Subject: CNC plasma cutting table for wide plate

We build and sell machines to workshops that make tanks, ducts and trailers. They ask for a CNC plasma cutting table wider than the usual one. We expect to build about 24 a year, to order. It is a middle-priced product: buyers compare prices, but they will pay for a machine that stays true.

It must take two plates of 1,500 by 4,000 mm side by side, or one of 3,000 by 4,000, up to 25 mm thick, and cut them in one set-up. Thin sheet calls for 8 m/min, with parts true to 0.5 mm in a metre. The torch must move up and down at 2 m/min and clear a 25 mm plate by 120 mm. Cut parts tip up; a torch that hits one must give way unharmed and stop the machine. Plate should lie no higher than 600 mm. One person with hand tools must be able to clear slag and change burnt supports.

Everything, including what moves, must stay within 5 by 6 m. The floors are plain concrete, up to 10 mm out of level, and no single lift may exceed 600 kg. The halls are full of steel dust and hot spatter. There is 380 V three-phase at 63 A, and air at 7 bar.

We choose the cutting equipment: a 125 A source of about 55 kg on four M8 bolts, 540 by 340 mm apart, and a torch with a 35 mm barrel. Torch and lead load the machine with 5 kg. We want an emergency stop on both long sides, and no restart when it is released.

We cut, fold, weld, turn and paint in house, and mill pieces up to about 1.5 m. Outside firms cast, forge, mould, grind, harden and plate for us, and supply electronics and standard drive parts.

# The design

**What the plate and the torch ask for**

A plate of 1,500 by 4,000 by 25 weighs 1,180 kg, so half the bed carries 11,600 N. The torch cuts without touching, so the drives only have to move mass. At 8 m/min, steps and play show directly in the cut, and 0.5 mm in a metre leaves little for either. Heat matters too: a 4 m steel bed that warms by 30 K grows by 4,000 × 0.000012 × 30 = 1.4 mm.

**A gantry that doesn't touch the bed**

A moving table would need about 8 m for a 4 m plate, and the bay has 6. So the plate lies still and a gantry passes over it. Rails on the bed's sides would save six legs, but they would take the bed's 1.4 mm of growth and every dropped plate. I put the rails on two frames of their own, 3,600 apart, with the bed between them.

The bed is two sections of 1,500 by 4,000. One section weighs about 460 kg: 130 of tube, 120 of slats, the rest sheet and combs. A one-piece bed would weigh 920 kg, which is over the lifting limit.

Console and plasma source ride on the gantry. On the floor they would send about a dozen motor, switch and torch lines through the long drag chain. Riding, they need four: mains, air, earth and work lead. The price is about 145 kg of a moving mass that I estimate at 500 kg.

**A bed that is meant to burn**

Each section has 32 slats, 80 by 4, at 125 pitch, notched over three lines of combs. Each carries 362 N over spans of 722. At the notch over the middle comb that gives 16 N m on 3,460 mm³, or 5 N/mm². Burnt down to 36 mm there, a slat still sees only 19 N/mm². Slats and combs stay bare to carry the cutting current.

The frame is 80 × 40 × 3 tube. The middle bearer takes 5/8 of the load, and the middle cross tube 5/8 of that: 4,530 N on a span of 1,404. Counted as simply supported, that is 120 N/mm², or about 130 with the slats' own weight, against a yield of 235. Slag falls on a flat floor and is raked out through four openings of 1,600 by 200, with sills level with the floor.

**Straight rails on welded frames**

The girders are 4,980 long and the beam about 3,370, beyond the shop's mill. Their rails therefore lie on 2 mm of epoxy, cast after welding against a straight master bar, with a shoulder to push the rail against. The trucks are only 780 long, so their soles are milled after welding.

The beam is 120 × 180 × 6 tube. A 300 N carriage at mid-span bends it by 0.09 mm. The girders are 120 square, with legs at 2,120 pitch. The right truck carries about 3,000 N; as one point load on a simple span that gives 0.5 mm. This is vertical, and the height control follows it.

**Pinions that find their own mesh**

A 32 mm ball screw over 4.3 m starts to whirl below 300 rpm, and 8 m/min at a lead of 10 needs 800. Rack and pinion has no such limit. Driving one side only would swing 500 kg about blocks 640 apart on rails 3,520 apart, which multiplies any play by 5.5. So each truck has a drive.

All three drives use the same 4.5 N m stepper, 5:1 planetary reducer and module 2 pinion with 20 teeth. A motor turn moves 25.1 mm, and a full step 0.13 mm. Running torque of 2.4 N m gives 2.4 × 5 × 0.92 / 0.02 = 550 N a drive. The gantry needs 500 N for 1 m/s² and has 1,100 N, which leaves 600 for friction and chains. The carriage, at about 30 kg, needs far less; it shares the unit for the sake of spares.

Springs hold the pinions in mesh. At a peak of 1,000 N the teeth part with 364 N. On the trucks a swinging plate gives the spring leverage: 180 N at 190 mm against 364 N at 75. The carriage is too narrow for that, so its plate slides straight, with a 465 N spring.

If the carriage runs into an end stop under full drive, its short buffer is squashed flat, and I count 3,000 N, three times the drive's peak. A foot 19 thick would see about 370 N/mm² at its first screw and bend; at 29 thick it sees 150.

**Lifter and breakaway torch**

A 16 × 5 ball screw at 500 rpm gives 2.5 m/min. With 0.57 N m it pushes about 610 N, against some 100 N of ram and torch. With the power off, gearing drag alone might let that weight sink onto a hand, so the motor has a spring-applied brake, which the height controller opens only while it drives the motor. The weight turns the motor's shaft with 100 × 0.005 / 2π / 6 = 0.013 N m; the brake holds 0.2. The tip travels from 13 below the slat tops to 187 above.

The torch sits on an aluminium disc, drawn onto three cones by three magnets of 45 N. A shear pin would need replacing after each knock; this is set back by hand. Over the edge between two cones the magnets resist 135 × 27 / 126 = 29 N at the tip, and over a single cone 58 N; the torch's weight adds to both. Three switches report any tilt. The torch's shield finds the plate electrically, so thin sheet isn't pressed down.

**Making 24 a year**

At this volume no casting pattern or press tool pays. Frames are sawn tube and laser-cut plate, welded; covers are folded sheet. This asks for flat blanks, few bends, and holes tapped in jigs or after welding. Lifter plates are milled aluminium. Guides, racks, pinions, motors, chains, screw, bearings and electrics are bought.

**Cables, air and stopping**

The long chain bends at 175, which is 8.3 diameters of the mains cable. The cross chain bends at 100, or 5.6 diameters of the torch lead, the tighter of the two. On the carriage that lead bends tighter still, at 58, or 3.2 diameters; unless its maker allows both, chain and bends must be widened. Most other cables cross the gantry inside trucks and beam. Stop buttons on the console and on the left truck open a two-channel safety relay, which closes again only on Reset.

**Putting it together, and getting back in**

The rail frames are anchored, jacked level and fitted with rails; then the bed sections go between them and are packed level. Each truck is screwed to its own blocks first. The beam is hung square between them, and its end gaps are filled with epoxy, then bolted and dowelled, so no weld has to set the span. A truck's motor, reducer and pinion lift out as one after the lid and four screws; on the right, the panel with the air gauges must come off the lid first. The torch pulls out with its disc.

**Check against the brief**

- Cutting area: met with nothing to spare, and only at nominal sizes, 3,000 by 4,000 between switches; a cut can't start beyond the edge of a full plate. The switches' scatter comes off this, so their trip points have to move outward. The torch sits 15 right of the carriage's middle, so a full-width plate must lie 15 to the right.
- 25 mm plate: met, at about 130 N/mm².
- 8 m/min: met by calculation, at 10.
- 0.5 mm in a metre: to be tested. The steppers have no encoders, so lost steps go unseen; if the test at 8 m/min shows any, motors with encoders must replace them.
- Torch lift: met, 2.5 m/min and 159 above a 25 mm plate, where the upper switch trips. With the power off, the brake holds the torch up.
- Collision: the torch breaks away by calculation; stopping in time is to be tested.
- Plate height: met, 520, or 530 where the bed is packed by 10.
- Slag and slats: met. A door lifts off after three screws are loosened, and a slat weighs 3.7 kg. On the right, slag from the rear door has to be raked out under the chain's tray, 270 above the floor.
- Space: met without the filter fan for the fume, 4.5 by 5.3 m with all travel.
- Floor: met by the rail frames, which jack 12 up and 15 down. The bed has no jacks, so it needs steel plates of 1, 2, 2 and 5 for each of its 12 pads, which packs up to 10; they aren't in the model yet and must be added.
- Heaviest lift: met, about 460 kg.
- Dust and spatter: to be tested. The blocks have wipers, the trucks scrapers, and the console filtered air.
- Supply: met without that fan, 45 A at 380 V, fused at 50. Air comes at 7 bar, but what the long 10 mm hose loses has to be worked out against the source's need.
- Source and torch: met, on the given bolts and barrel; the 5 kg is within the 100 N counted for the lifter.
- Emergency stops: met on both sides, with no restart on release, but missed in reach: they travel with the gantry and may be 4 m away. Each long side needs fixed stop buttons too, within reach all along it; they add a line to the long chain. Their places have to be worked out, above all on the right, where console and long chain sweep past the girder and mustn't hide a button or trap a hand at it.
- Price: not costed; bought parts and shop hours have yet to be priced.

The need for fume extraction is missed, and fume harms the lungs: each section needs a duct to a filter fan with a spark trap, delivered with the machine. Its airflow and its place in the bay have to be worked out; the supply leaves 63 − 45 = 18 A.

Release waits for all the open points above, first of all the fixed stops and the fume extraction, neither of which is drawn yet.

design.py (build123d, millimetres) builds the pieces and their assembly, and ends with product, the parts list, where each made piece names the folder of its shop programs. Its other words: bodies: what moves as one, the first standing still; joins: how the copies of a body hold; joints: a tree, each at 0 in the pose drawn; lifts_off: kept on by its weight, or free to be pulled out; stops: copies that meet at the end of a range; loops: pins that close a linkage; couples: gears, screws, belts and cables; springs: their two ends; cables: drawn only; order: each copy with the way it comes from, and how far; show: about six seconds of the product at work; stands: false if it is held, hung or bolted down; mounted: what a wall, door or bench holds; comes_out: pulls right out; carries: the load of its use; yearly: how many are made in a year; spec: the ratings, loads, sizes and flows of such a product; drives: what moves each axis; tools: tool points with their payload; unit: two parts of one bought reducer or screw; tolerances: datums, sizes and fits that matter, by piece. Part 1 of 5:

FILE: design.py
"""Gantry plasma cutting table: a slatted bed, two rail frames, and a gantry that carries torch, console and plasma source."""

import math

from build123d import *


# Bed
BED_W, BED_L = 1500, 4000  # one section
BED_TUBE = (40, 80, 3)  # width, height, wall
BEARER_X = 722  # outer bearers from a section's middle
POST_Y = (40, BED_L / 2, BED_L - 40)
PAD = (52, 100, 6)  # under each post
TIE_Z, CROSS_Z, BEARER_Z = 40, 290, 370  # middles of the tubes
RIM_Z = 450
WALL_T, WALL_Z, WALL_H, WALL_RETURN = 3, 8, 398, 50
FRAME_HALF = BEARER_X + BED_TUBE[0] / 2
SIDE_WALL_L = BED_L / 2 - WALL_RETURN - 2
CLEAN_OUT = (1600, 200)  # in each outer wall, with its sill level with the pan
DOOR_LAP, DOOR_SCREWS, KEYHOLE = 30, (-600, 0, 600), (12, 12)  # the door lifts off its loosened screws; eye and drop of its keyholes
DOOR_PATH = [(0, -DOOR_LAP), (0, CLEAN_OUT[1] + 2 * DOOR_LAP), (-20, CLEAN_OUT[1] + 2 * DOOR_LAP)]
PAN_L, PAN_Z = BED_L / 2 - 1, TIE_Z + BED_TUBE[0] / 2  # a flat floor from wall to wall
SLAT_L, SLAT_H, SLAT_T, SLAT_PITCH, SLAT_TOP = 1470, 80, 4, 125, 520
SLAT_NOTCH = (10, 8)  # over each comb, so that the slat can't slide along
COMB_L, COMB_H, COMB_T, COMB_SLOTS, COMB_SLOT = 1910, 70, 4, 16, (4.6, 32)
LUG, LUG_Z, LUG_PITCH, SERRATED_T = (90, 50, 10), 160, 30, 0.8  # bare earth lug with a screw for each of three wires

# Rail frames
GIRDER, GIRDER_X, GIRDER_TOP = (120, 120, 6), 1800, 705
GIRDER_L, GIRDER_Y = 4980, 2380  # it runs on past the rear leg, so that the torch reaches the end of the bed
GIRDER_BOTTOM = GIRDER_TOP - GIRDER[1]
BIG_TUBE = (120, 180, 6)  # legs and beam
LEG_Y, LEG_PITCH = 2140, 2120
FOOT, FOOT_Z = (140, 290, 12), 20
LEG_L = GIRDER_BOTTOM - FOOT_Z - FOOT[2]
JACK_X, JACK_Y, STRIP, ANCHOR_STUD = 48, 122, (130, 40, 5), 60
SEAT, SEAT_X = (60, 4820, 20), 1775  # bright bar under rail and rack
# Rail frames and beam are too long for the mill. Their rail seats are cast in epoxy after welding, against a master bar that is
# straight within 0.02 a metre; one master casts both seats of the beam, level and parallel within 0.02
BEDDING_T, BEDDING_SHOULDER = 2, 3
SEAT_TOP = GIRDER_TOP + SEAT[2] + BEDDING_T
RAIL_X, RACK_X = 1760, 1808  # the rail's middle and the rack's pitch line
X_RAIL_L, X_RACKS = 2400, 3  # two rails and three racks butt on each side
X_RANGE, Y_REACH, Z_RANGE, OVERRUN = (-1450, 2570), 1510, (-25, 175), 10  # from buffer to buffer; the X and Y switches trip an overrun before
STOP_X, STOP_L, STOP_W, STOP_T, STOP_FOOT, STOP_RIB, STOP_SCREWS = 1832, 74, 20, 15, 19, 28, (38, 51, 64)
# Buffers: diameter, length, stud, height of the axis. At full speed, with its drives stalling, the gantry squashes its two by 9, with 2,700 N each
X_BUFFER, Y_BUFFER = (40, 30, 8, 84), (20, 15, 6, 108)
CAM_PATH, CAM_L, CAM_RISE, CAM_SCREW_Z, SWITCH_GAP = [(30, 0), (0, 0), (0, -65)], 40, 22, -52, 2.5
TRAY_PATH, TRAY_L = [(-52, 35), (-52, 0), (52, 0), (52, 35)], 1100  # two lengths butt under each chain
TRAY_HOLES, CHAIN_ANCHOR = (-750, -250, 250, 750), 1020  # its supports and the chain's fixed end, from the butt
X_TRAY, TRAY_BAR_W, TRAY_BAR_T = (2020, 3800), 50, 6
INLET_PLATE, INLET_Z = (116, 290, 8), 585  # closes the right girder's rear end, beyond the console's travel

# Drag chains: 35 x 75 inside for Y; the long one, which carries the mains cable over a free span of 2 m, is 56 x 75
LINK_PITCH, CHAIN_H, CHAIN_ROOM = {"X": 91, "Y": 56}, {"X": 72, "Y": 50}, {"X": 56, "Y": 35}
CHAIN_W, CHAIN_INSIDE, CROSSBAR = 91, 75, (24, 4)
LINK_PIN, LINK_PLAY, LINK_RELIEF, LINK_DOG = 16, 0.2, {"X": 18, "Y": 12}, (8, 8, 2.5)  # the stop dog's diameter, distance from the cheek's rim, and height
CHAIN_END, CHAIN_END_PIN, CHAIN_END_SCREWS = (50, 3, 15), 45, (0, 45)  # end bracket: its floor and rim, and its joint from its screws
# Links, least radius, height between the runs, radius of the arch. The radii are 8.3 diameters of the mains cable and 5.6 of the torch lead
CHAINS = {"X": (29, 175, 360, 3400), "Y": (42, 100, 256, 3400)}
X_LAY, Y_LAY = CHAIN_H["X"] / 2, CHAIN_H["Y"] / 2  # the cables lie at the height of the pins

# Profile rails HGR25, HGR20 and HGR15 with HGH..CA blocks
RAIL = {25: (23, 22, 6, 9), 20: (20, 17.5, 5, 8.5), 15: (15, 15, 4, 5.3)}  # width, height, screw, counterbore depth
BLOCK = {25: (48, 84, 40, 5.5), 20: (44, 77.5, 30, 4.6), 15: (34, 61.4, 28, 4.3)}  # width, length, top, underside
BLOCK_HOLES = {25: (35, 35, 8), 20: (32, 36, 6), 15: (26, 26, 5)}  # across, along, depth
RAIL_PITCH, RAIL_HOLE = 60, {25: (7, 11), 20: (6, 9.5), 15: (4.5, 7.5)}  # hole, counterbore
BLOCK_SUNK = 8.2  # counterbores that keep the screws off the floor of the blocks' threads

# Rack and pinion, module 2, 20 degrees
MODULE, TEETH, PRESSURE, BACKLASH = 2, 20, 20, 0.15
PITCH_R, TOOTH_PITCH = MODULE * TEETH / 2, MODULE * math.pi
RACK, RACK_TEETH, RACK_HOLES, RACK_HOLE_X = 20, 252, (6, 290), -10.5
RACK_L = RACK_TEETH * TOOTH_PITCH
PINION_W, PINION_BORE, KEY, KEYWAY_TO = 24, 16, (5, 5, 18), 10.3  # DIN 6885 key
END_WASHER = (24, 3)

# Drive unit: the pinion's axis at the underside of its carrier plate, x away from the rack, y toward the pivot
PLATE_T, SWING_T, SWING_PLAY, SWING_ANGLE = 12, 10, 0.2, 4  # swung back, the pinion retreats by 5.2 from a mesh 4 deep
SLOT_TRAVEL, SLOT_SPARE = 12, 1.5  # to pull the pinion back, and to set it deeper
SWING_OUTLINE = [(-37, 95), (-43, 45), (-43, -30), (-54, -60), (-54, -135), (-14, -135), (44, -44), (44, 44), (-2, 95)]
REDUCER_WINDOW, POST_WINDOW = (102, 102, 4), (38, 42, 5.5)  # in the carrier plate: size, and how far the middle lies back
PIVOT, GUIDE_PIN = (-PITCH_R, 75), (-PITCH_R, -75)
PIN_AF, PIN_HEAD, PIN_JOURNAL, PIN_SEAT, PIN_THREAD, PIN_L = 28, 4, 18, 11, 10, 26
TAIL_Y, POST_X, ANCHOR_X, ROD_Z, SPRING_ROD_L = -115, -30, -80, 27, 135
POST, ANCHOR, POST_SCREWS, ANCHOR_SCREWS = (20, 30, 45), (20, 40, 25), 16, 26
MESH_SPRING = dict(wire=3, outer=22, active_coils=8, free_length=62, fitted_length=50)
# The cross drive slides straight toward its rack, so that it is no wider than the lifter. Its spring has no lever, and presses with 465 N
SLIDE_PLATE, SLIDE_PLATE_X, SLIDE_PINS, SLIDE_TRAVEL = (248, 100), -79, [(-68, 0), (-178, 0)], 5
SLIDE_POST, SLIDE_WINDOW, SLIDE_ROOM = (-130, 33), 98, 3  # the spring's post; the reducer's window; room round the post
POST_SUNK = 2  # keeps the heads of the post's screws clear of the beam
SLIDE_SPRING = dict(wire=4, outer=24, active_coils=7, free_length=60, fitted_length=50)
REDUCER_D, REDUCER_L, REDUCER_PILOT, REDUCER_FLANGE, SHOULDER, REDUCTION = 80, 100, 60, 10, 17, 5
MOTOR_TURN = 45  # against the reducer's output flange, whose screws are thus reached from above
LEAD_IN = 0.5  # of bearing seats and pilot bores
MOTOR_SQ, MOTOR_L, MOTOR_HOLES, MOTOR_PILOT, MOTOR_SHAFT, MOTOR_SOCKET_Y = 86, 80, 69.6, 73, 14, 18  # NEMA 34

# Trucks: x outward from the inner face, y from the front, z from the sole's underside
TRUCK_W, TRUCK_L, TRUCK_WALL_H = 200, 780, 325
TRUCK_X, TRUCK_Y, TRUCK_Z = 1700, 1430, SEAT_TOP + BLOCK[25][2]
SHELL_T, LID_T, BRACKET_T = 4, 4, 4
LID_Z = PLATE_T + TRUCK_WALL_H
TRUCK_RAIL, TRUCK_BLOCKS = RAIL_X - TRUCK_X, (70, TRUCK_L - 70)
TRUCK_DRIVE = (RACK_X + PITCH_R - TRUCK_X, 150)
TRUCK_SWITCHES, TRUCK_EARTH = [(27, 30), (27, TRUCK_L - 30)], (160, 590)
SOLE_DRAIN, SOLE_DRAIN_AT = (120, 120), (TRUCK_W / 2, 420)  # drain holes, by which the sole is also held for facing
SHELL_PATH = [(PLATE_T, 0), (TRUCK_W, 0), (TRUCK_W, TRUCK_L), (PLATE_T, TRUCK_L)]
BULKHEAD_Y, BULKHEAD_W = (292, 540), TRUCK_W - PLATE_T - SHELL_T
BULKHEAD_X = PLATE_T + BULKHEAD_W / 2
BULKHEAD_PATH = [(36, TRUCK_WALL_H), (0, TRUCK_WALL_H), (0, 0)]
BULKHEAD_SCREW = (66, 24)
LID_SCREWS = [(PLATE_T / 2, y) for y in (30, TRUCK_L / 2, TRUCK_L - 30)] + [(BULKHEAD_X + BULKHEAD_SCREW[0], y + BULKHEAD_SCREW[1]) for y in BULKHEAD_Y]
VENT, VENT_L, VENT_SCREWS = (100, 130), 110, (136, 0)
VENT_PATH = [(-75, 0), (-55, 0), (-55, 24), (55, 24), (55, 0), (75, 0)]
SCRAPER, SCRAPER_Z, SCRAPER_SCREWS = (50, 66, 3), 26, 30
FRONT_SLOT, FRONT_SLOT_AT = (70, 6), (285, 46)  # in the left truck: height and width; z and x
TRUCK_STOP_AT = (415, 285)  # second stop button, in the left truck's outer face
# Pinion guard, from the truck's lower outer edge: it passes 4 from girder and rack
GUARD_PATH, GUARD_L, GUARD_Y, GUARD_SCREWS = [(-50, -58), (2, -58), (2, 36)], 260, 175, (200, 26)
GUARD_END = [(0, -56), (0, -1), (-110, -1), (-110, -16), (-86, -16), (-86, -56)]
LOOM_X, LOOM_Y, LOOM_Z, LOOM_HOLE = 98, 700, 195, 80  # the cables' way through the trucks
LOOM = {  # each cable's place in that way, and its diameter
    "mains": (0, 0, 18), "air": (-16, 0, 10), "work": (17, 0, 12), "earth": (-27, -7, 6), "torch start": (0, 15, 6), "arc voltage": (-27, 8, 5),
    "right motor": (16, -15, 8), "left motor": (0, -15, 8), "cross motor": (-16, -15, 8), "cross switches": (16, 15, 5), "lifter": (-16, 15, 8), "stop": (27, 9, 5),
    "right front": (6, 27, 4), "right rear": (6, -27, 4), "left front": (-6, 27, 4), "left rear": (-6, -27, 4), "plate sensing": (-33, 0, 2),
}
CONSOLE_BAR, CONSOLE_BAR_Y, CONSOLE_BAR_Z, CONSOLE_BOLTS = (50, 560, 25), 445, (75, 270), (-240, 0, 240)

# Beam: from the middle of its tube
BEAM_Y, BEAM_Z = 1775, 975
FLANGE_T = 15  # flush with the tube, and screwed on from inside the truck
BEAM_L = 2 * (TRUCK_X - BEDDING_T - FLANGE_T)
BEAM_FRONT, BEAM_BACK = -BIG_TUBE[0] / 2, BIG_TUBE[0] / 2
FLANGE_BOLTS = [(y, z) for y in (-30, 30) for z in (-62, 62)]
FLANGE_DOWELS = [(0, -68), (0, 68)]
BEAM_PAD, Y_RAIL_L, Y_RAIL_Z = (30, 15), 3200, 63  # the rails carry the blocks through the buffers' stroke
# Rack and stops lie on the beam's back, below its top edge
RACK_PAD, RACK_PAD_Z, Y_RACK, Y_RACKS = (20, 3160, 15), 52, 83, 2
Y_STOP_Z, Y_STOP_L, Y_STOP_FOOT, Y_STOP_SCREWS, Y_CAM = 66, 94, 29, (38, 53, 68), (48, 62)  # the cam is a nose of the stop, between these distances from the beam
BEAM_GLANDS = (570, 610, 650)
Y_TRAY, ARM_TOP, DECK_ARM_L, TRAY_ARM_L = (-570, 235), -20, 650, 360
ARM_TUBE = (80, 40, 5)
GLAND_Z = ARM_TOP + 2 + Y_LAY  # level with the chain's lower run
DECK_L, DECK, DECK_TOP = 1000, (-1145, 495), 46
DECK_PATH = [(200, ARM_TOP - DECK_TOP), (200, 0), (-200, 0), (-200, ARM_TOP - DECK_TOP)]
SOURCE_X, SOURCE_W, SOURCE_SCREWS, FILTER_AT = 60, 300, (540, 340), (-440, -120)  # on the deck

# Carriage: x from its middle, y and z from the middle of the beam
CARRIAGE_X = 540
CARRIAGE_W, CARRIAGE_T, CARRIAGE_BOTTOM, Y_BLOCK_X = 146, 15, -105, 40
CARRIAGE_BACK = BEAM_FRONT - BEAM_PAD[1] - BEDDING_T - BLOCK[20][2]
CARRIAGE_FRONT = CARRIAGE_BACK - CARRIAGE_T
SHELF_Z, SHELF = 108, (126, 300)  # as wide as the lifter
SHELF_BACK = CARRIAGE_FRONT + SHELF[1]
SHELF_SCREWS = [(x, CARRIAGE_BACK - CARRIAGE_T / 2) for x in (-48, -16, 16, 48)]
Y_DRIVE = (0, Y_RACK + PITCH_R)
STRIKER, STRIKER_SCREWS, Y_SWITCH_X = (SHELF[0], 20, 60), (108, 0), 45  # under the shelf's rear edge: it meets the buffers and holds both switches
STRIKER_Y = SHELF_BACK - STRIKER[1] / 2
HOOD_L, HOOD_Y, HOOD_H, HOOD_HALF = SHELF[1] - 2, CARRIAGE_FRONT + SHELF[1] / 2, 174, SHELF[0] / 2  # the lifter closes its front
HOOD_PATH = [(-HOOD_HALF, -PLATE_T), (-HOOD_HALF, HOOD_H), (HOOD_HALF + 2, HOOD_H)]  # its left side is welded on, as it is too deep for the brake
HOOD_SCREWS, HOOD_HOLE, HOOD_HOLE_AT = [(-125, -PLATE_T / 2), (100, -PLATE_T / 2)], 30, (-35, 150)  # along it from its middle, and up
CHAIN_Z = GLAND_Z + CHAINS["Y"][2] + Y_LAY  # top of the chain's moving end
CHAIN_BRACKET_PATH = [(Y_TRAY[1] + 40, CHAIN_Z + BRACKET_T), (SHELF_BACK, CHAIN_Z + BRACKET_T), (SHELF_BACK, SHELF_Z - 28)]
CHAIN_BRACKET_X, CHAIN_BRACKET_W, CHAIN_BRACKET_SCREWS = 25, 60, [(x, SHELF_Z - 16) for x in (-15, 15)]
CLIP_PATH, CLIP_AT, CLIP_EYE, CLIP_SCREWS = [(137, 0), (0, 0), (0, -50)], (HOOD_HALF + 2, -45, 117), 115, (30, -36)  # guide of the torch lead
TORCH_LEAD_D, CLIP_MOUTH = 18, 20  # the lead is laid in from the side
# Corners of the torch lead, and their radii. It passes over the right truck's lid, and its loop hangs ahead of that truck
LEAD_ARCH = [((115, 90, 500), 150), ((505, -30, 575), 60)]
LEAD_LOOP = [((185, -415, 180), 90), ((440, -480, 140), 60)]

# Lifter: x from its middle, y up from its lower end, z forward from the face of its back plate
LIFTER_W, LIFTER_H, LIFTER_D, LIFTER_BOTTOM, COVER_T = 126, 425, 128, -110, 2
LIFTER_SCREWS = [(x, y - LIFTER_BOTTOM) for x in (-56, 56) for y in (-Y_RAIL_Z, Y_RAIL_Z)]
DECKS = (0, 353, LIFTER_H - PLATE_T)  # undersides of bottom, bearing and top plate
DECK_SCREWS, COVER_SCREWS = (-42, 0, 42), (14, 114)
DECK_DOWELS, DECK_DOWEL = (-21, 21), (6, 20)  # they keep the two bearings of the ball screw in line
NAME_PLATE, NAME_PLATE_Y = (70, 22, 1), 270
COVER_PATH = [(65, -PLATE_T), (65, LIFTER_D + 3), (-65, LIFTER_D + 3)]
RAM, RAM_X, RAM_BELOW, SLIDE_Y = (40, 20), -29, 210, 107.5  # the ram's end below the lifter; the middle of its blocks
RAM_L = 380
Z_RAIL_L, Z_RAIL_Y, Z_BLOCK_PITCH, BUMPER_Z = 334, 182.5, 72, 19
SCREW_Z, BELT_SPAN, LEAD = 86, 60, 5
NUT_BRACKET, NUT_D, NUT_PCD, BRACKET_SCREWS = (52, 60, 28), 28, 38, 22  # SFU1605 nut
CAP_D, CAP_PCD, LIFT_MOTOR_HOLES = 50, 38, 49.5
PULLEY_D, PULLEY_Y = 30.7, 375  # HTD 5M, 20 teeth
Z_SWITCH_X, Z_SWITCH_Y = 8, (29, 336)  # they trip 3 before the bumpers
SOCKET_AT, GLAND_AT = (30, -30), (40, -45)

# Breakaway holder: from the torch's axis at the arm's underside. Three magnets of 45 N draw the disc onto three cones in the steel arm.
TORCH_D, TORCH_L, TORCH_X, TORCH_AHEAD, TIP_BELOW = 35, 260, 15, 201, 114
ARM_T, ARM_EYE, DISC_D, DISC_T, DISC_GAP = 12, 64, 120, 15, 2
FLOAT = TIP_BELOW + ARM_T  # the torch rides up when it touches the plate, and is pulled right out with its disc to change the consumables
ARM_OUTLINE = [(-66, -64), (64, -64), (64, 50), (-22, 181), (-66, 181)]
ARM_RAM = (RAM_X - TORCH_X, TORCH_AHEAD - BLOCK[15][2] - RAM[1] / 2)
ARM_GROOVE = (RAM[1] + 0.1, 3)  # keys the arm to the ram's end
ARM_SCREWS = 20
# Each cone has a magnet close inside it, so that a tilted disc is drawn back onto its seats, and a touch switch on its other side, where the disc lifts most
CONE_PCD, CONE_ANGLE, MAGNET_PCD, MAGNET_ANGLE, TOUCH_PCD = 108, 100, 86, 85, 94
CONE_D, CONE_SHANK, CONE_SEAT = 10, (7, 10), 8
MAGNET, MAGNET_GAP, TOUCH_SUNK = (20, 6), 0.5, 0.8  # the touch switches' faces lie inside the disc, 2.8 from the arm
TOUCH_RELIEF = (18, 2)  # diameter and depth: it keeps the disc's metal behind each switch's face
CLAMP_D, CLAMP_H, CLAMP_SLIT, CLAMP_SCREW_X, CLAMP_EAR = 70, 40, 2, 25, 11
CLAMP_SCREWS, CLAMP_SEAT = [(-23, -13), (-23, 13)], 14  # the pinch screw's head lies in an open slot
SENSE_WIRE = (0, 26)  # way of the wire by which the torch's shield senses the plate

# Console: from the middle of its lower front edge; the outline runs in y and z
CONSOLE_W, CHEEK_T, INNER_CHEEK_T, SKIN_T = 610, 3, 6, 2  # the inner cheek carries the console
CONSOLE_AT = (TRUCK_X + TRUCK_W + CONSOLE_BAR[0] + INNER_CHEEK_T - CHEEK_T + CONSOLE_W / 2, 1550, 805)
CONSOLE_D, CONSOLE_H = 650, 715
DESK_EDGE, PANEL_FOOT, PANEL_TOP = (0, 250), (190, 295), (350, CONSOLE_H)
SKIN_W = CONSOLE_W - 2 * CHEEK_T
LOWER_PATH = [PANEL_FOOT, DESK_EDGE, (0, 0), (CONSOLE_D, 0)]
UPPER_PATH = [(CONSOLE_D, CONSOLE_H), PANEL_TOP, PANEL_FOOT]
CHASSIS_Y, CHASSIS_W, CHASSIS_Z, LIP = 400, 540, 35, 15  # it passes the rear frame with 7 to spare all round
CHASSIS_PATH = [(CHASSIS_Y + LIP, CONSOLE_H - CHASSIS_Z), (CHASSIS_Y, CONSOLE_H - CHASSIS_Z), (CHASSIS_Y, CHASSIS_Z), (CHASSIS_Y + LIP, CHASSIS_Z)]
CHASSIS_BAR, CHASSIS_BAR_Z, CHASSIS_BAR_SCREWS = (SKIN_W, 25, 8), (55, CONSOLE_H - 55), (-250, 0, 250)
CHASSIS_SCREWS = [(x, z) for x in CHASSIS_BAR_SCREWS for z in CHASSIS_BAR_Z]
REAR, REAR_RIM, REAR_T, GASKET_T = (SKIN_W, CONSOLE_H - 2 * SKIN_T), 25, 4, 2  # frame that the back is screwed to, over a gasket
SCREEN_AT, SCREEN, BEZEL, SCREEN_CUTOUT, BEZEL_SCREWS = (-40, 165), (382, 216), (424, 258), (384, 218), (406, 240)
BUTTON_HOLE = 22.5  # IEC 60947 panel hole
SELECTORS = [(-80 + 53 * k, 393) for k in range(6)]
STOP_BUTTON_AT, RESET_AT = (238, 250), (238, 160)
LAMP_AT, KEYBOARD_AT, KEYBOARD, KEYBOARD_SCREWS = (0, 374), (-40, 95), (420, 140), (404, 120)
USB_AT = (-223, 374)
# The long chain hangs below the floor, so that its cables rise straight into their glands
HANGER_X, HANGER_W, HANGER_DROP, HANGER_SCREWS, HANGER_END_Y = X_TRAY[0] - CONSOLE_AT[0], 104, 92, (60, 605), 690
HANGER_PATH = [(720, BRACKET_T - HANGER_DROP), (640, BRACKET_T - HANGER_DROP), (640, 0), (585, 0)]
X_TRAY_Z = CONSOLE_AT[2] - HANGER_DROP - CHAIN_H["X"] - CHAINS["X"][2] - SKIN_T
FLOOR_GLANDS = {20: (HANGER_X - 18, 520), 12: (HANGER_X + 18, 520), 16: (HANGER_X + 52, 520), 32: (HANGER_X + 102, 520)}  # work lead, earth, air and mains
FAN_AT, FAN, FAN_SCREWS, LOUVRE_AT = (150, 560), 120, 105, (-120, 130)
# On the chassis plate, seen from behind: place, size, spacing of the screws
DRIVERS, DRIVER, DRIVER_SCREWS = [(220, 560), (140, 560), (60, 560)], (52, 130, 97), (0, 146)
HEIGHT_UNIT_AT, HEIGHT_UNIT, HEIGHT_UNIT_SCREWS = (-160, 560), (150, 100, 60), (120, 116)
SUPPLY_AT, SUPPLY, SUPPLY_SCREWS = (130, 370), (240, 125, 65), (200, 141)
BOARD_AT, BOARD, BOARD_SCREWS, STANDOFF_L, HEADER_H = (-160, 370), (120, 80, 1.6), (110, 70), 10, 12
HEADERS = {"J1": (-46, 31), "J2": (-31, 31), "J3": (-16, 31), "J4": (9, 31), "J5": (24, 31), "J6": (39, 31), "J7": (-46, -31), "J8": (-21, -31), "J9": (30, -31), "J10": (-46, -17)}
MAINS_FILTER_AT, MAINS_FILTER, MAINS_FILTER_SCREWS = (-220, 180), (70, 120, 60), (0, 136)
DIN_AT, DIN_L, DIN_SCREWS = (42, 190), 430, (410, 0)  # EN 60715 rail, 35 x 7.5
DIN_UNITS = {
    "Terminal block": ([180], 100, 50, 45), "Breaker": ([99], 54, 82, 72), "Control breaker": ([50], 36, 82, 72),
    "Contactor": ([5, -44], 45, 78, 85), "Safety relay": ([-84], 22.5, 100, 115), "Control supply": ([-125], 40, 125, 110),
}
CHASSIS_HOLE, EARTH_AT = (-26, 560), (150, 90)
FLOOR_EARTH_AT, BACK_EARTH_AT = (170, 500), (200, 130)  # earth studs of the case and its back

# Gauge panel on the right truck's lid; the outline runs in y and z
GAUGE_W, GAUGE_FOOT, GAUGE_TOP = 248, (420, 150), (470, 415)
GAUGE_PATH = [(560, GAUGE_TOP[1]), GAUGE_TOP, GAUGE_FOOT]
GAUGE_BACK_PATH = [(720, SKIN_T), (680, SKIN_T), (560, GAUGE_TOP[1] - SKIN_T)]
GAUGE_CHEEK = [(485, 0), (684, 0), (562, GAUGE_TOP[1]), GAUGE_TOP, GAUGE_FOOT, (485, 110)]
GAUGE_SCREWS, APRON_SCREWS = [(x, 705) for x in (35, 105, 175)], [(x, 468) for x in (35, 175)]
APRON_PATH = [(455, 0), (490, 0), (490, 150)]
GAUGES, GAUGE_D, KNOB_AT, HOSE_HOLE = [(-28, 85), (-28, 192)], 66, (68, 180), (85, 625)

# Work on the bed
SHEET, SHEET_AT = (1250, 2000, 3), (-815, 1090)
ROUND_PLATE, ROUND_PLATE_AT = (1250, 8), (630, 1210)
CUT_DISC, CUT_DISC_AT = (620, 6), (-200, 2440)
CUT_RING, CUT_RING_AT = (940, 720, 6), (1090, 2230)
CUT_BLANK, CUT_BLANK_AT = (280, 400, 6), (990, 320)
OFFCUTS = [[(0, 160), (220, 20), (205, 355)], [(300, 200), (340, 30), (425, 10), (510, 235)], [(480, 20), (715, 10), (700, 290), (555, 270)]]
WORK_LOOKS = ["#d8d2b8 paint", "#a0968c paint", "#8e8c84 paint", "#8a807a paint", "#b0907c paint", "#ece4d4 paint", "#dcd0c0 paint", "#80746e paint"]

# Fasteners
COARSE = {3: 0.5, 4: 0.7, 5: 0.8, 6: 1, 8: 1.25, 10: 1.5, 12: 1.75}
CLEAR = {3: 3.4, 4: 4.5, 5: 5.5, 6: 6.6, 8: 9, 10: 11, 12: 13.5}
COUNTERBORE = {4: 8, 5: 10, 6: 11}
CAP_HEAD = {3: (5.5, 2.5), 4: (7, 3), 5: (8.5, 4), 6: (10, 5), 8: (13, 6), 10: (16, 8), 12: (18, 10)}  # diameter, key
BUTTON_HEAD = {4: (7.6, 2.2, 2.5), 5: (9.5, 2.75, 3), 6: (10.5, 3.3, 4)}  # diameter, height, key
G_QUARTER = (13.157, 1.337)  # ISO 228: diameter, pitch
CLINCH = 5.4  # hole for a self-clinching nut M4
GLANDS = {12: (15, 22, 6), 16: (19, 25, 10), 20: (24, 28, 12), 32: (36, 36, 21)}  # EN 62444, pitch 1.5: across flats, height, bore
NUT = {6: (10, 5.2), 8: (13, 6.8), 10: (16, 8.4), 12: (18, 10.8)}  # across flats, height

EDGE = 0.3  # cut edges of large sheets and tubes that a hand meets are broken by so much

UP, DOWN, RIGHT, LEFT, BACK, FRONT = (0, 0, 1), (0, 0, -1), (1, 0, 0), (-1, 0, 0), (0, 1, 0), (0, -1, 0)
SIDES = (1, -1)
MIDDLE = [(0, 0)]


# Patterns and features that many pieces share. The features work on the part that is being built.


def grid(dx, dy, about=(0, 0)):
    """The corners of a rectangle; two points if one side is 0."""
    return sorted({(about[0] + i * dx / 2, about[1] + j * dy / 2) for i in SIDES for j in SIDES})


def circle_of(count, pcd, start=0, about=(0, 0)):
    turns = [math.radians(start + 360 * k / count) for k in range(count)]
    return [(about[0] + pcd / 2 * math.cos(a), about[1] + pcd / 2 * math.sin(a)) for a in turns]


def row(count, pitch):
    return [(k - (count - 1) / 2) * pitch for k in range(count)]


def rail_holes(length):
    return row(math.ceil(length / RAIL_PITCH), RAIL_PITCH)


def rack_holes(count):
    return [middle + y for middle in row(count, RACK_L) for y in row(*RACK_HOLES)]


def level(z):
    return Plane.XY.offset(z)


def slope(low, high):
    """The outer face of a sloping sheet between two corners of its outline; its y runs uphill."""
    return Plane((0, *low), x_dir=RIGHT, z_dir=(0, low[1] - high[1], high[0] - low[0]))


def slab(w, l, h, spots=MIDDLE, on=Plane.XY, r=0, mode=Mode.ADD):
    with BuildSketch(on) as outline:
        with Locations(*spots):
            RectangleRounded(w, l, r) if r else Rectangle(w, l)
    extrude(outline.sketch, amount=h, dir=on.z_dir, mode=mode)


def window(w, l, depth, spots=MIDDLE, on=Plane.XY, r=0):
    slab(w, l, depth, spots, on, r, Mode.SUBTRACT)


def boss(d, h, spots=MIDDLE, on=Plane.XY, mode=Mode.ADD):
    with BuildSketch(on) as outline:
        with Locations(*spots):
            Circle(d / 2)
    extrude(outline.sketch, amount=h, dir=on.z_dir, mode=mode)


def holes(d, depth, spots=MIDDLE, on=Plane.XY):
    """Holes from a plane, along its normal or, with a negative depth, against it."""
    boss(d, depth, spots, on, Mode.SUBTRACT)


def blind_threads(d, depth, spots, on):
    holes(d - COARSE[d], depth + math.copysign(2 * COARSE[d], depth), spots, on)
    holes(d, depth, spots, on)


def counterbores(d, depth, sunk, spots, on):
    holes(CLEAR[d], depth, spots, on)
    holes(COUNTERBORE[d], math.copysign(sunk, depth), spots, on)


def lead_in(d, spot, z):
    """Chamfers the mouth of a bore in a face that looks up."""
    with Locations((*spot, z - LEAD_IN / 2)):
        Cone(d / 2, d / 2 + LEAD_IN, LEAD_IN, mode=Mode.SUBTRACT)


def hexagon(af, h, on=Plane.XY, mode=Mode.ADD):
    with BuildSketch(on) as outline:
        RegularPolygon(af / 2, 6, major_radius=False)
    extrude(outline.sketch, amount=h, dir=on.z_dir, mode=mode)


def prism(corners, h, on=Plane.XY, r=0, mode=Mode.ADD):
    """A polygon drawn out to h; r is one radius for all corners, or one for each."""
    with BuildSketch(on) as outline:
        Polygon(*corners, align=None)
        for corner, radius in zip(corners, r if isinstance(r, list) else [r] * len(corners)):
            if radius:
                fillet(outline.vertices().sort_by_distance((*corner, 0))[0], radius)
    extrude(outline.sketch, amount=h, dir=on.z_dir, mode=mode)


def turned(profile, mode=Mode.ADD):
    """A profile of (radius, z) turned about z."""
    with BuildSketch(Plane.XZ) as half:
        Polygon(*profile, align=None)
    revolve(half.sketch, Axis.Z, mode=mode)


def tube(section, length, on, edge=0):
    """Hollow section, centred on a plane. The edges of its ends may be broken."""
    w, h, wall = section
    with BuildSketch(on) as ring:
        RectangleRounded(w, h, 2 * wall)
        RectangleRounded(w - 2 * wall, h - 2 * wall, wall, mode=Mode.SUBTRACT)
    body = extrude(ring.sketch, amount=length / 2, both=True)
    if edge:
        chamfer([e for end in body.faces().filter_by(on) for e in end.edges()], edge)


def bend_radius(t):
    return t if t < 6 else 8


def folded(path, t, length):
    """Sheet folded along x. path is one of its faces, in y and z; the metal lies to the left of it."""
    points = [Vector(*p) for p in path]
    runs = [(b - a).normalized() for a, b in zip(points, points[1:])]
    other, near, far = [], [], []
    for point, before, after in zip(points, runs[:1] + runs, runs + runs[-1:]):
        mitre = Vector(-before.Y - after.Y, before.X + after.X) / (1 + before.dot(after))
        other.append(tuple(point + mitre * t)[:2])
        turn = before.cross(after).Z
        near.append(0 if abs(turn) < 1e-9 else bend_radius(t) + t * (turn > 0))
        far.append(0 if abs(turn) < 1e-9 else bend_radius(t) + t * (turn < 0))
    prism(list(path) + other[::-1], length, Plane.YZ.offset(-length / 2), near + far[::-1])


def break_edges(sheet, t, edge):
    """Chamfers both sides of a sheet's outline and openings. With no edge, it stays as the laser leaves it."""
    rim = [e for face in sheet.faces() if face.area < t * face.outer_wire().length / 2 for e in face.edges()]
    if edge:
        chamfer([e for e in rim if rim.count(e) == 1], edge)


def drive_seat(on, hand):
    """Windows and holes that a truck's sole has for a drive unit."""
    window(*REDUCER_WINDOW[:2], PLATE_T, [(REDUCER_WINDOW[2], 0)], on, 12)  # motor, reducer and pinion lift out through it as one
    holes(PIN_SEAT, PLATE_T, [PIVOT, GUIDE_PIN], on)
    window(*POST_WINDOW[:2], PLATE_T, [(POST_X + POST_WINDOW[2], hand * TAIL_Y)], on, 5)  # its edge stops the post when the pinion is pulled back
    holes(6, PLATE_T, grid(0, ANCHOR_SCREWS, (ANCHOR_X, hand * TAIL_Y)), on)


def rail_section(size, play=0):
    w, h = RAIL[size][:2]
    half = [(w / 2, 0), (w / 2, 0.3 * h), (0.36 * w, 0.42 * h), (0.36 * w, 0.56 * h), (w / 2, 0.7 * h), (w / 2, h + play)]
    return [(x + play, z) for x, z in half] + [(-x - play, z) for x, z in half[::-1]]


PANEL, DESK, GAUGE_FACE = slope(PANEL_FOOT, PANEL_TOP), slope(DESK_EDGE, PANEL_FOOT), slope(GAUGE_FOOT, GAUGE_TOP)
CHASSIS_FACE = Plane((0, CHASSIS_Y + SKIN_T, 0), x_dir=LEFT, z_dir=BACK)
BACK_INSIDE = Plane((0, CONSOLE_D + GASKET_T, 0), x_dir=RIGHT, z_dir=FRONT)
REAR_MIDDLE = [(0, CONSOLE_H / 2)]
BACK_SCREWS = [p for i, j in ((1, 1), (1 / 3, 1), (1, 1 / 3)) for p in grid(i * (REAR[0] - REAR_RIM), j * (REAR[1] - REAR_RIM), *REAR_MIDDLE)]
BEAM_IN_TRUCK = (BEAM_Y - TRUCK_Y, BEAM_Z - TRUCK_Z)
TRUCK_IN_CONSOLE = (TRUCK_Y - CONSOLE_AT[1], TRUCK_Z - CONSOLE_AT[2])
X_STOP = (X_RANGE[1] - X_RANGE[0] + TRUCK_L) / 2 + X_BUFFER[1] + STOP_T  # backs of the stops from the girder's middle
X_CAM = (X_RANGE[1] - X_RANGE[0] + TRUCK_L) / 2 - TRUCK_SWITCHES[0][1] + CAM_L / 2 - OVERRUN
Y_STOP = Y_REACH + STRIKER[0] / 2 + Y_BUFFER[1]  # faces of the stops from the beam's middle
Y_CAM_L = Y_STOP - Y_REACH - Y_SWITCH_X + OVERRUN
X_BLOCK_SCREWS = [p for y in TRUCK_BLOCKS for p in grid(*BLOCK_HOLES[25][:2], (TRUCK_RAIL, y))]
SOLE_DRAINS = grid(*SOLE_DRAIN, SOLE_DRAIN_AT)
Y_BLOCKS = grid(2 * Y_BLOCK_X, 2 * Y_RAIL_Z)
Y_BLOCK_SCREWS = [p for at in Y_BLOCKS for p in grid(*BLOCK_HOLES[20][1::-1], at)]
Z_BLOCK_SCREWS = [p for at in grid(0, Z_BLOCK_PITCH) for p in grid(*BLOCK_HOLES[15][:2], at)]
LIFTER_PLATE_SCREWS = [[(x, y + PLATE_T / 2) for x in DECK_SCREWS] for y in DECKS]
LIFTER_DOWELS = [[(x, y + PLATE_T / 2) for x in DECK_DOWELS] for y in DECKS[:2]]
LUG_SCREWS = [(x, LUG[1] - LUG_PITCH / 2) for x in row(3, LUG_PITCH)]
SILL = PAN_Z + SKIN_T - WALL_Z - WALL_H / 2  # from the middle of a side wall
DOOR_HOLES = [(x, CLEAN_OUT[1] + DOOR_LAP) for x in DOOR_SCREWS]  # from the sill
CHEEK_BOLTS = [(TRUCK_IN_CONSOLE[0] + CONSOLE_BAR_Y + y, TRUCK_IN_CONSOLE[1] + z) for y in CONSOLE_BOLTS for z in CONSOLE_BAR_Z]
ISOLATOR, ISOLATOR_GLAND, ISOLATOR_GLAND_L = (110, 170, 100), (-28, 65), 30  # its gland points down
ISOLATOR_AT, ISOLATOR_SCREWS, AIR_INLET_AT, AIR_INLET_SCREWS = (0, 42), (84, 186), (0, -105), (50, 0)  # on the inlet plate
BACK_UNIT_SCREWS = [p for at in (FAN_AT, LOUVRE_AT) for p in grid(FAN_SCREWS, FAN_SCREWS, at)]
UNIT_SCREWS = [
    *(p for at in DRIVERS for p in grid(*DRIVER_SCREWS, at)),
    *grid(*HEIGHT_UNIT_SCREWS, HEIGHT_UNIT_AT),
    *grid(*SUPPLY_SCREWS, SUPPLY_AT),
    *grid(*MAINS_FILTER_SCREWS, MAINS_FILTER_AT),
    *grid(*DIN_SCREWS, DIN_AT),
]


# Bed


def make_bed_bearer():
    with BuildPart() as p:
        tube(BED_TUBE, BED_L, Plane.XZ)
    return p.part


def make_bed_post():
    with BuildPart() as p:
        height = BEARER_Z - BED_TUBE[1] / 2 - PAD[2]
        tube(BED_TUBE, height, level(height / 2))
    return p.part


def make_bed_cross_tube():
    with BuildPart() as p:
        tube(BED_TUBE, 2 * BEARER_X - BED_TUBE[0], Plane.YZ)
    return p.part


def make_bed_rim(edge=EDGE):
    with BuildPart() as p:
        tube(BED_TUBE, 2 * FRAME_HALF, Plane.YZ, edge)
    return p.part


def make_bed_pad():
    with BuildPart() as p:
        slab(*PAD, r=5)
        holes(8, PAD[2])  # vents the post
    return p.part


END_WALL_PATH = [(s * (FRAME_HALF + 2 * WALL_T), y) for s, y in ((-1, WALL_RETURN), (-1, -WALL_T), (1, -WALL_T), (1, WALL_RETURN))]


def make_bed_end_wall(edge=EDGE):
    with BuildPart() as p:
        folded(END_WALL_PATH, WALL_T, WALL_H)
        break_edges(p, WALL_T, edge)
    return p.part


def make_bed_side_wall(edge=EDGE):
    with BuildPart() as p:
        slab(SIDE_WALL_L, WALL_H, WALL_T, r=3)
        window(*CLEAN_OUT, WALL_T, [(0, SILL + CLEAN_OUT[1] / 2)], r=5)
        break_edges(p, WALL_T, edge)
        holes(5, WALL_T, DOOR_HOLES, Plane((0, SILL, 0)))
    return p.part


def make_bed_inner_wall():
    with BuildPart() as p:
        slab(SIDE_WALL_L, WALL_H, SKIN_T, r=3)
    return p.part


def make_slag_door(edge=EDGE):
    with BuildPart() as p:
        folded(DOOR_PATH, SKIN_T, CLEAN_OUT[0] + 2 * DOOR_LAP)
        break_edges(p, SKIN_T, edge)
        eye, drop = KEYHOLE
        with BuildSketch(Plane.XZ):
            with Locations(*[(x, z - drop / 2) for x, z in DOOR_HOLES]):
                SlotCenterToCenter(drop, CLEAR[5] + 0.5, rotation=90)
        extrude(amount=SKIN_T, mode=Mode.SUBTRACT)
        holes(eye, SKIN_T, [(x, z - drop) for x, z in DOOR_HOLES], Plane.XZ)
    return p.part


def make_slag_pan():
    """The end wall stands at y = 0."""
    with BuildPart() as p:
        slab(2 * FRAME_HALF, PAN_L, SKIN_T, [(0, PAN_L / 2)])
        window(BED_TUBE[0] + 2, BED_TUBE[1] + 2, SKIN_T, [(s * BEARER_X, y) for s in SIDES for y in POST_Y[:2]], r=2)
    return p.part


def make_comb(edge=EDGE):
    with BuildPart() as p:
        slab(COMB_L, COMB_H, COMB_T, [(0, COMB_H / 2)])
        window(*COMB_SLOT, COMB_T, [(x, COMB_H - COMB_SLOT[1] / 2) for x in row(COMB_SLOTS, SLAT_PITCH)])
        break_edges(p, COMB_T, edge)
    return p.part


def make_slat(edge=EDGE):
    with BuildPart() as p:
        slab(SLAT_L, SLAT_H, SLAT_T, [(0, SLAT_H / 2)])
        break_edges(p, SLAT_T, edge)
        window(*SLAT_NOTCH, SLAT_T, [(x, SLAT_NOTCH[1] / 2) for x in row(3, BEARER_X)])
    return p.part


def make_earth_lug():
    with BuildPart() as p:
        slab(*LUG, [(0, LUG[1] / 2)])
        holes(8, LUG[2], LUG_SCREWS)
    return p.part


# Rail frames


def make_girder(edge=EDGE):
    """Its top lies at z = 0, and the bed toward -x."""
    with BuildPart() as p:
        tube(GIRDER, GIRDER_L, Plane.XZ.shift_origin((0, 0, -GIRDER[1] / 2)), edge)
        holes(6, -GIRDER[2], [(STOP_X - GIRDER_X, s * (X_STOP - y)) for s in SIDES for y in STOP_SCREWS])
        for s in SIDES:
            holes(5, GIRDER[2], grid(CAM_L / 2, 0, (s * X_CAM, CAM_RISE + CAM_SCREW_Z)), Plane.YZ.offset(-GIRDER[0] / 2))
    return p.part


def make_girder_cap():
    with BuildPart() as p:
        slab(GIRDER[0] - 4, GIRDER[1] - 4, 4, r=10)
    return p.part


def make_leg(edge=EDGE):
    with BuildPart() as p:
        tube(BIG_TUBE, LEG_L, level(LEG_L / 2), edge)
    return p.part


def make_foot_plate():
    with BuildPart() as p:
        slab(*FOOT, r=10)
        holes(12, FOOT[2], grid(2 * JACK_X, 2 * JACK_Y))
        holes(14, FOOT[2], grid(0, 2 * JACK_Y) + MIDDLE)  # two anchors, and the leg's vent
    return p.part


def make_levelling_strip():
    with BuildPart() as p:
        slab(*STRIP, r=3)
        holes(CLEAR[12], STRIP[2])
    return p.part


X_RAIL_SCREWS = [(RAIL_X - SEAT_X, y) for y in rail_holes(2 * X_RAIL_L)]
X_RACK_SCREWS = [(RACK_X + RACK_HOLE_X - SEAT_X, y) for y in rack_holes(X_RACKS)]


def make_rail_seat():
    with BuildPart() as p:
        slab(*SEAT)
        blind_threads(6, -12, X_RAIL_SCREWS, level(SEAT[2]))
        blind_threads(5, -11, X_RACK_SCREWS, level(SEAT[2]))
    return p.part


def make_x_bedding():
    """Both lengths of rail, and the racks, are pushed against the rib between them."""
    near, far = RAIL_X + RAIL[25][0] / 2 - SEAT_X, RACK_X + MODULE - RACK - SEAT_X
    with BuildPart() as p:
        slab(*SEAT[:2], BEDDING_T)
        slab(far - near, SEAT[1], BEDDING_T + BEDDING_SHOULDER, [((near + far) / 2, 0)])
        holes(CLEAR[6], BEDDING_T, X_RAIL_SCREWS + X_RACK_SCREWS)
    return p.part


def make_gantry_stop():
    d, length, stud, z = X_BUFFER
    low, top = z - d / 2 - 4, z + d / 2 + 2
    with BuildPart() as p:
        prism([(0, 0), (STOP_L, 0), (STOP_L, STOP_FOOT), (STOP_RIB, STOP_FOOT), (STOP_T, low), (STOP_T, top), (0, top)], STOP_W, r=3)
        holes(CLEAR[6], -STOP_FOOT, [(x, STOP_W / 2) for x in STOP_SCREWS], Plane.XZ)
        holes(stud, STOP_T, [(z, STOP_W / 2)], Plane.YZ)
    return p.part


def make_switch_cam():
    with BuildPart() as p:
        folded(CAM_PATH, BRACKET_T, CAM_L)
        holes(CLEAR[5], -BRACKET_T, grid(CAM_L / 2, 0, (0, CAM_SCREW_Z)), Plane.XZ)
    return p.part


TRAY_REACH = X_TRAY[0] - GIRDER_X - GIRDER[0] / 2
TRAY_BAR_PATH = [(-TRAY_REACH, GIRDER_TOP - GIRDER[1] / 2 - X_TRAY_Z), (-TRAY_REACH, -TRAY_BAR_T), (TRAY_PATH[-1][0], -TRAY_BAR_T)]


def make_tray_bar(edge=EDGE):
    """It hangs from the girder's outer face; the middle of the tray lies at the origin."""
    with BuildPart() as p:
        folded(TRAY_BAR_PATH, TRAY_BAR_T, TRAY_BAR_W)
        break_edges(p, TRAY_BAR_T, edge)
        holes(5, -TRAY_BAR_T)
    return p.part


def make_chain_tray(edge=EDGE):
    butt = Plane((-TRAY_L / 2, 0, 0))
    with BuildPart() as p:
        folded(TRAY_PATH, SKIN_T, TRAY_L)
        break_edges(p, SKIN_T, edge)
        holes(CLEAR[6], SKIN_T, [(x, 0) for x in TRAY_HOLES if x > 0], butt)
        holes(CLINCH, SKIN_T, grid(*CHAIN_END_SCREWS, (CHAIN_ANCHOR, 0)), butt)
    return p.part


def make_inlet_plate():
    with BuildPart() as p:
        slab(*INLET_PLATE, r=8)
        holes(4, INLET_PLATE[2], grid(*ISOLATOR_SCREWS, ISOLATOR_AT) + grid(*AIR_INLET_SCREWS, AIR_INLET_AT))
    return p.part


# Trucks. The flat plates serve both sides, turned over.


def make_truck_sole(edge=EDGE):
    with BuildPart() as p:
        prism([(0, 0), (TRUCK_W, 0), (TRUCK_W, TRUCK_L), (0, TRUCK_L)], PLATE_T, r=[0, 2 * SHELL_T, 2 * SHELL_T, 0])
        break_edges(p, PLATE_T, edge)
        holes(CLEAR[6], PLATE_T, X_BLOCK_SCREWS + SOLE_DRAINS)
        holes(12, PLATE_T, TRUCK_SWITCHES)  # M12 x 1
        holes(8, PLATE_T, [TRUCK_EARTH])
        drive_seat(Plane((*TRUCK_DRIVE, 0)), -1)
    return p.part


def make_truck_wall(edge=EDGE):
    with BuildPart() as p:
        slab(TRUCK_L, TRUCK_WALL_H, PLATE_T, [(TRUCK_L / 2, PLATE_T + TRUCK_WALL_H / 2)])
        break_edges(p, PLATE_T, edge)
        beam = Plane((*BEAM_IN_TRUCK, 0))
        holes(CLEAR[12], PLATE_T, FLANGE_BOLTS, beam)
        holes(8, PLATE_T, FLANGE_DOWELS, beam)
        holes(LOOM_HOLE, PLATE_T, [BEAM_IN_TRUCK, (LOOM_Y, LOOM_Z)])
        blind_threads(4, 8, [(y, PLATE_T / 2) for x, y in LID_SCREWS if x < PLATE_T], Plane.XZ.offset(-LID_Z))
    return p.part


def make_truck_shell(cable_hole=False):
    """x is the height above the shell's middle, y runs outward and z along the truck."""
    with BuildPart() as p:
        folded(SHELL_PATH, SHELL_T, TRUCK_WALL_H)
        middle = PLATE_T + TRUCK_WALL_H / 2
        holes(4, TRUCK_L, grid(0, SCRAPER_SCREWS, (SCRAPER_Z - middle, TRUCK_RAIL)))
        outer = Plane.XZ.offset(-TRUCK_W)
        holes(4, SHELL_T, grid(0, GUARD_SCREWS[0], (GUARD_SCREWS[1] - middle, GUARD_Y if cable_hole else TRUCK_L - GUARD_Y)), outer)
        if cable_hole:
            holes(LOOM_HOLE, SHELL_T, [(LOOM_Z - middle, LOOM_Y)], outer)
        else:  # on the left, z runs from the rear
            holes(BUTTON_HOLE, SHELL_T, [(TRUCK_STOP_AT[1] - middle, TRUCK_L - TRUCK_STOP_AT[0])], outer)
            window(*FRONT_SLOT, -SHELL_T, [(FRONT_SLOT_AT[0] - middle, FRONT_SLOT_AT[1])], level(TRUCK_L), 2)
    return p.part


def make_console_truck_shell():
    return make_truck_shell(cable_hole=True)


def make_truck_bulkhead():
    with BuildPart() as p:
        folded(BULKHEAD_PATH, SHELL_T, BULKHEAD_W)
        window(120, 170, -SHELL_T, [(0, LOOM_Z - PLATE_T)], Plane.XZ, 30)
        holes(4, -SHELL_T, grid(2 * BULKHEAD_SCREW[0], 0, (0, BULKHEAD_SCREW[1])), level(TRUCK_WALL_H))
    return p.part


def make_truck_lid(gauges=False, edge=EDGE):
    with BuildPart() as p:
        prism([(0, 0), (TRUCK_W, 0), (TRUCK_W, TRUCK_L), (0, TRUCK_L)], LID_T, r=[2, 2 * SHELL_T, 2 * SHELL_T, 2])
        break_edges(p, LID_T, edge)
        holes(CLEAR[4] + 1, LID_T, LID_SCREWS)
        window(8, 80, LID_T, [(VENT[0] + x, VENT[1]) for x in row(6, 16)], r=3)
        holes(4, LID_T, grid(*VENT_SCREWS, VENT))
        if gauges:
            holes(4, LID_T, GAUGE_SCREWS + APRON_SCREWS)
            holes(LOOM_HOLE, LID_T, [HOSE_HOLE])
    return p.part


def make_console_truck_lid(edge=EDGE):
    return make_truck_lid(gauges=True, edge=edge)


def make_vent_hood():
    with BuildPart() as p:
        folded(VENT_PATH, SKIN_T, VENT_L)
        holes(CLEAR[4], SKIN_T, grid(*VENT_SCREWS[::-1]))
    return p.part


def make_rail_scraper():
    with BuildPart() as p:
        w, h, t = SCRAPER
        slab(w, h, t, [(0, 10 - h / 2)], r=4)
        holes(CLEAR[4] + 0.5, t, grid(SCRAPER_SCREWS, 0))
        window(RAIL[25][0] + 2, 2 * (RAIL[25][1] + 1), t, [(0, -SCRAPER_Z - BLOCK[25][2])], r=1.5)
    return p.part

def make_pinion_guard():
    with BuildPart() as p:
        folded(GUARD_PATH, SKIN_T, GUARD_L)
        holes(CLEAR[4] + 0.5, -SKIN_T, grid(GUARD_SCREWS[0], 0, (0, GUARD_SCREWS[1])), Plane.XZ)
    return p.part


def make_pinion_guard_end():
    with BuildPart() as p:
        prism(GUARD_END, SKIN_T, r=SKIN_T)
    return p.part


def make_console_bar():
    with BuildPart() as p:
        Box(*CONSOLE_BAR)
        blind_threads(10, -20, [(y, 0) for y in CONSOLE_BOLTS], Plane.YZ.offset(CONSOLE_BAR[0] / 2))
    return p.part


# Beam


def make_beam():
    with BuildPart() as p:
        tube(BIG_TUBE, BEAM_L, Plane.YZ)
        wall, back = BIG_TUBE[2], Plane.XZ.offset(-BEAM_BACK)
        holes(6, wall, [(s * (Y_STOP + x), Y_STOP_Z) for s in SIDES for x in Y_STOP_SCREWS], back)
        holes(16, wall, [(x, GLAND_Z) for x in BEAM_GLANDS], back)  # M16 x 1.5
    return p.part


def make_beam_flange(t=FLANGE_T, hole=12):
    with BuildPart() as p:
        slab(*BIG_TUBE[:2], t, r=2 * BIG_TUBE[2])
        holes(hole, t, FLANGE_BOLTS)
        holes(8, t, FLANGE_DOWELS)
        holes(LOOM_HOLE, t)
    return p.part


def make_flange_bedding():
    return make_beam_flange(BEDDING_T, CLEAR[12])


def make_rail_pad():
    with BuildPart() as p:
        slab(BEAM_PAD[0], Y_RAIL_L, BEAM_PAD[1])
        blind_threads(5, -10, [(0, y) for y in rail_holes(Y_RAIL_L)], level(BEAM_PAD[1]))
    return p.part


def make_y_bedding():
    """The rail rests on the shoulder."""
    ledge = (BEAM_PAD[0] - RAIL[20][0]) / 2
    with BuildPart() as p:
        slab(BEAM_PAD[0], Y_RAIL_L, BEDDING_T)
        slab(ledge, Y_RAIL_L, BEDDING_T + BEDDING_SHOULDER, [((ledge - BEAM_PAD[0]) / 2, 0)])
        holes(CLEAR[5], BEDDING_T, [(0, y) for y in rail_holes(Y_RAIL_L)])
    return p.part


def make_rack_pad():
    """The beam's back lies at x = 0."""
    with BuildPart() as p:
        slab(*RACK_PAD, [(RACK_PAD[0] / 2, 0)])
        blind_threads(5, -9, [(Y_RACK + RACK_HOLE_X - BEAM_BACK, y) for y in rack_holes(Y_RACKS)], level(RACK_PAD[2]))
    return p.part


def make_end_stop():
    """The beam's back lies at y = 0, and the carriage comes from -x."""
    d, length, stud, y = Y_BUFFER
    low, top, (near, far) = y - d / 2 - 4, y + d / 2 + 2, Y_CAM
    with BuildPart() as p:
        cam = [(0, far), (-Y_CAM_L, far), (-Y_CAM_L, near), (0, near)]
        prism([(0, 0), (Y_STOP_L, 0), (Y_STOP_L, Y_STOP_FOOT), (STOP_RIB, Y_STOP_FOOT), (STOP_T, low), (STOP_T, top), (0, top), *cam], STOP_W, r=3)
        holes(CLEAR[6], -Y_STOP_FOOT, [(x, STOP_W / 2) for x in Y_STOP_SCREWS], Plane.XZ)
        holes(stud, STOP_T, [(y, STOP_W / 2)], Plane.YZ)
    return p.part


def make_deck_arm(length=DECK_ARM_L, edge=EDGE):
    """Its top lies at z = 0, and the beam at y = 0."""
    with BuildPart() as p:
        tube(ARM_TUBE, length, Plane((0, length / 2, -ARM_TUBE[1] / 2), x_dir=RIGHT, z_dir=FRONT), edge)
        holes(5, -ARM_TUBE[2], [(0, Y_TRAY[1] - BEAM_BACK)])
    return p.part


def make_tray_arm(edge=EDGE):
    return make_deck_arm(TRAY_ARM_L, edge)


def make_source_deck(edge=EDGE):
    with BuildPart() as p:
        folded(DECK_PATH, SHELL_T, DECK_L)
        break_edges(p, SHELL_T, edge)
        holes(CLEAR[8], -SHELL_T, grid(*SOURCE_SCREWS, (SOURCE_X, 0)))
        holes(4, -SHELL_T, grid(*AIR_INLET_SCREWS, FILTER_AT))
    return p.part


# Drive unit


def make_swing_plate():
    with BuildPart() as p:
        prism(SWING_OUTLINE, SWING_T, r=10)
        holes(REDUCER_PILOT, SWING_T)
        chamfer(p.edges(Select.LAST).filter_by(GeomType.CIRCLE), LEAD_IN)
        holes(6, SWING_T, grid(MOTOR_HOLES, MOTOR_HOLES))
        holes(CLEAR[6], SWING_T, grid(0, POST_SCREWS, (POST_X, TAIL_Y)))
        holes(PIN_JOURNAL, SWING_T, [PIVOT])
        with BuildSketch():
            with Locations((GUIDE_PIN[0] - (SLOT_TRAVEL - SLOT_SPARE) / 2, GUIDE_PIN[1])):
                SlotCenterToCenter(SLOT_TRAVEL + SLOT_SPARE, PIN_JOURNAL + 1)
        extrude(amount=SWING_T, mode=Mode.SUBTRACT)
    return p.part


def make_slide_plate():
    with BuildPart() as p:
        slab(*SLIDE_PLATE, SWING_T, [(SLIDE_PLATE_X, 0)], r=10)
        holes(REDUCER_PILOT, SWING_T)
        chamfer(p.edges(Select.LAST).filter_by(GeomType.CIRCLE), LEAD_IN)
        holes(6, SWING_T, grid(MOTOR_HOLES, MOTOR_HOLES))
        counterbores(6, SWING_T, POST_SUNK, grid(0, POST_SCREWS, SLIDE_POST), Plane.XY)
        with BuildSketch():
            with Locations(*[(x - SLIDE_TRAVEL / 2, y) for x, y in SLIDE_PINS]):
                SlotCenterToCenter(SLIDE_TRAVEL + 2 * SLOT_SPARE, PIN_JOURNAL)
        extrude(amount=SWING_T, mode=Mode.SUBTRACT)
    return p.part


PIN_PROFILE = [  # from the threaded end to the head; z = 0 is the shoulder under the carrier plate
    (PIN_THREAD / 2 - 1, PIN_L), (PIN_THREAD / 2, PIN_L - 1), (PIN_THREAD / 2, 8), (PIN_SEAT / 2 - 0.02, 7.5),
    (PIN_SEAT / 2 - 0.02, 0), (PIN_JOURNAL / 2 - 0.32, 0), (PIN_JOURNAL / 2 - 0.02, -0.3), (PIN_JOURNAL / 2 - 0.02, -SWING_T - SWING_PLAY),
]
PIN_RELIEF = (7.8, 8, 3.15)  # diameter, start, width


def relief(d, start, width):
    turned([(d / 2, start), (d, start), (d, start + width), (d / 2, start + width)], Mode.SUBTRACT)


def make_pivot_pin():
    with BuildPart() as p:
        under = PIN_PROFILE[-1][1]
        turned([(0, PIN_L), *PIN_PROFILE, (0, under)])
        relief(*PIN_RELIEF)
        hexagon(PIN_AF, -PIN_HEAD, level(under))
    return p.part


def make_spring_post():
    with BuildPart() as p:
        slab(*POST)
        holes(12, POST[0], [(0, ROD_Z + SWING_PLAY)], Plane.YZ.offset(-POST[0] / 2))
        blind_threads(6, 12, grid(0, POST_SCREWS), Plane.XY)
    return p.part


def make_rod_anchor():
    with BuildPart() as p:
        slab(*ANCHOR)
        holes(8, ANCHOR[0], [(0, ROD_Z - PLATE_T)], Plane.YZ.offset(-ANCHOR[0] / 2))
        holes(CLEAR[6], ANCHOR[2], grid(0, ANCHOR_SCREWS))
    return p.part


def flank(radius):
    """Half the angle that an involute tooth takes at a radius."""
    base = PITCH_R * math.cos(math.radians(PRESSURE))
    rolled, at_pitch = math.acos(base / max(radius, base)), math.radians(PRESSURE)
    return (TOOTH_PITCH / 2 - BACKLASH) / (2 * PITCH_R) + math.tan(at_pitch) - at_pitch - math.tan(rolled) + rolled
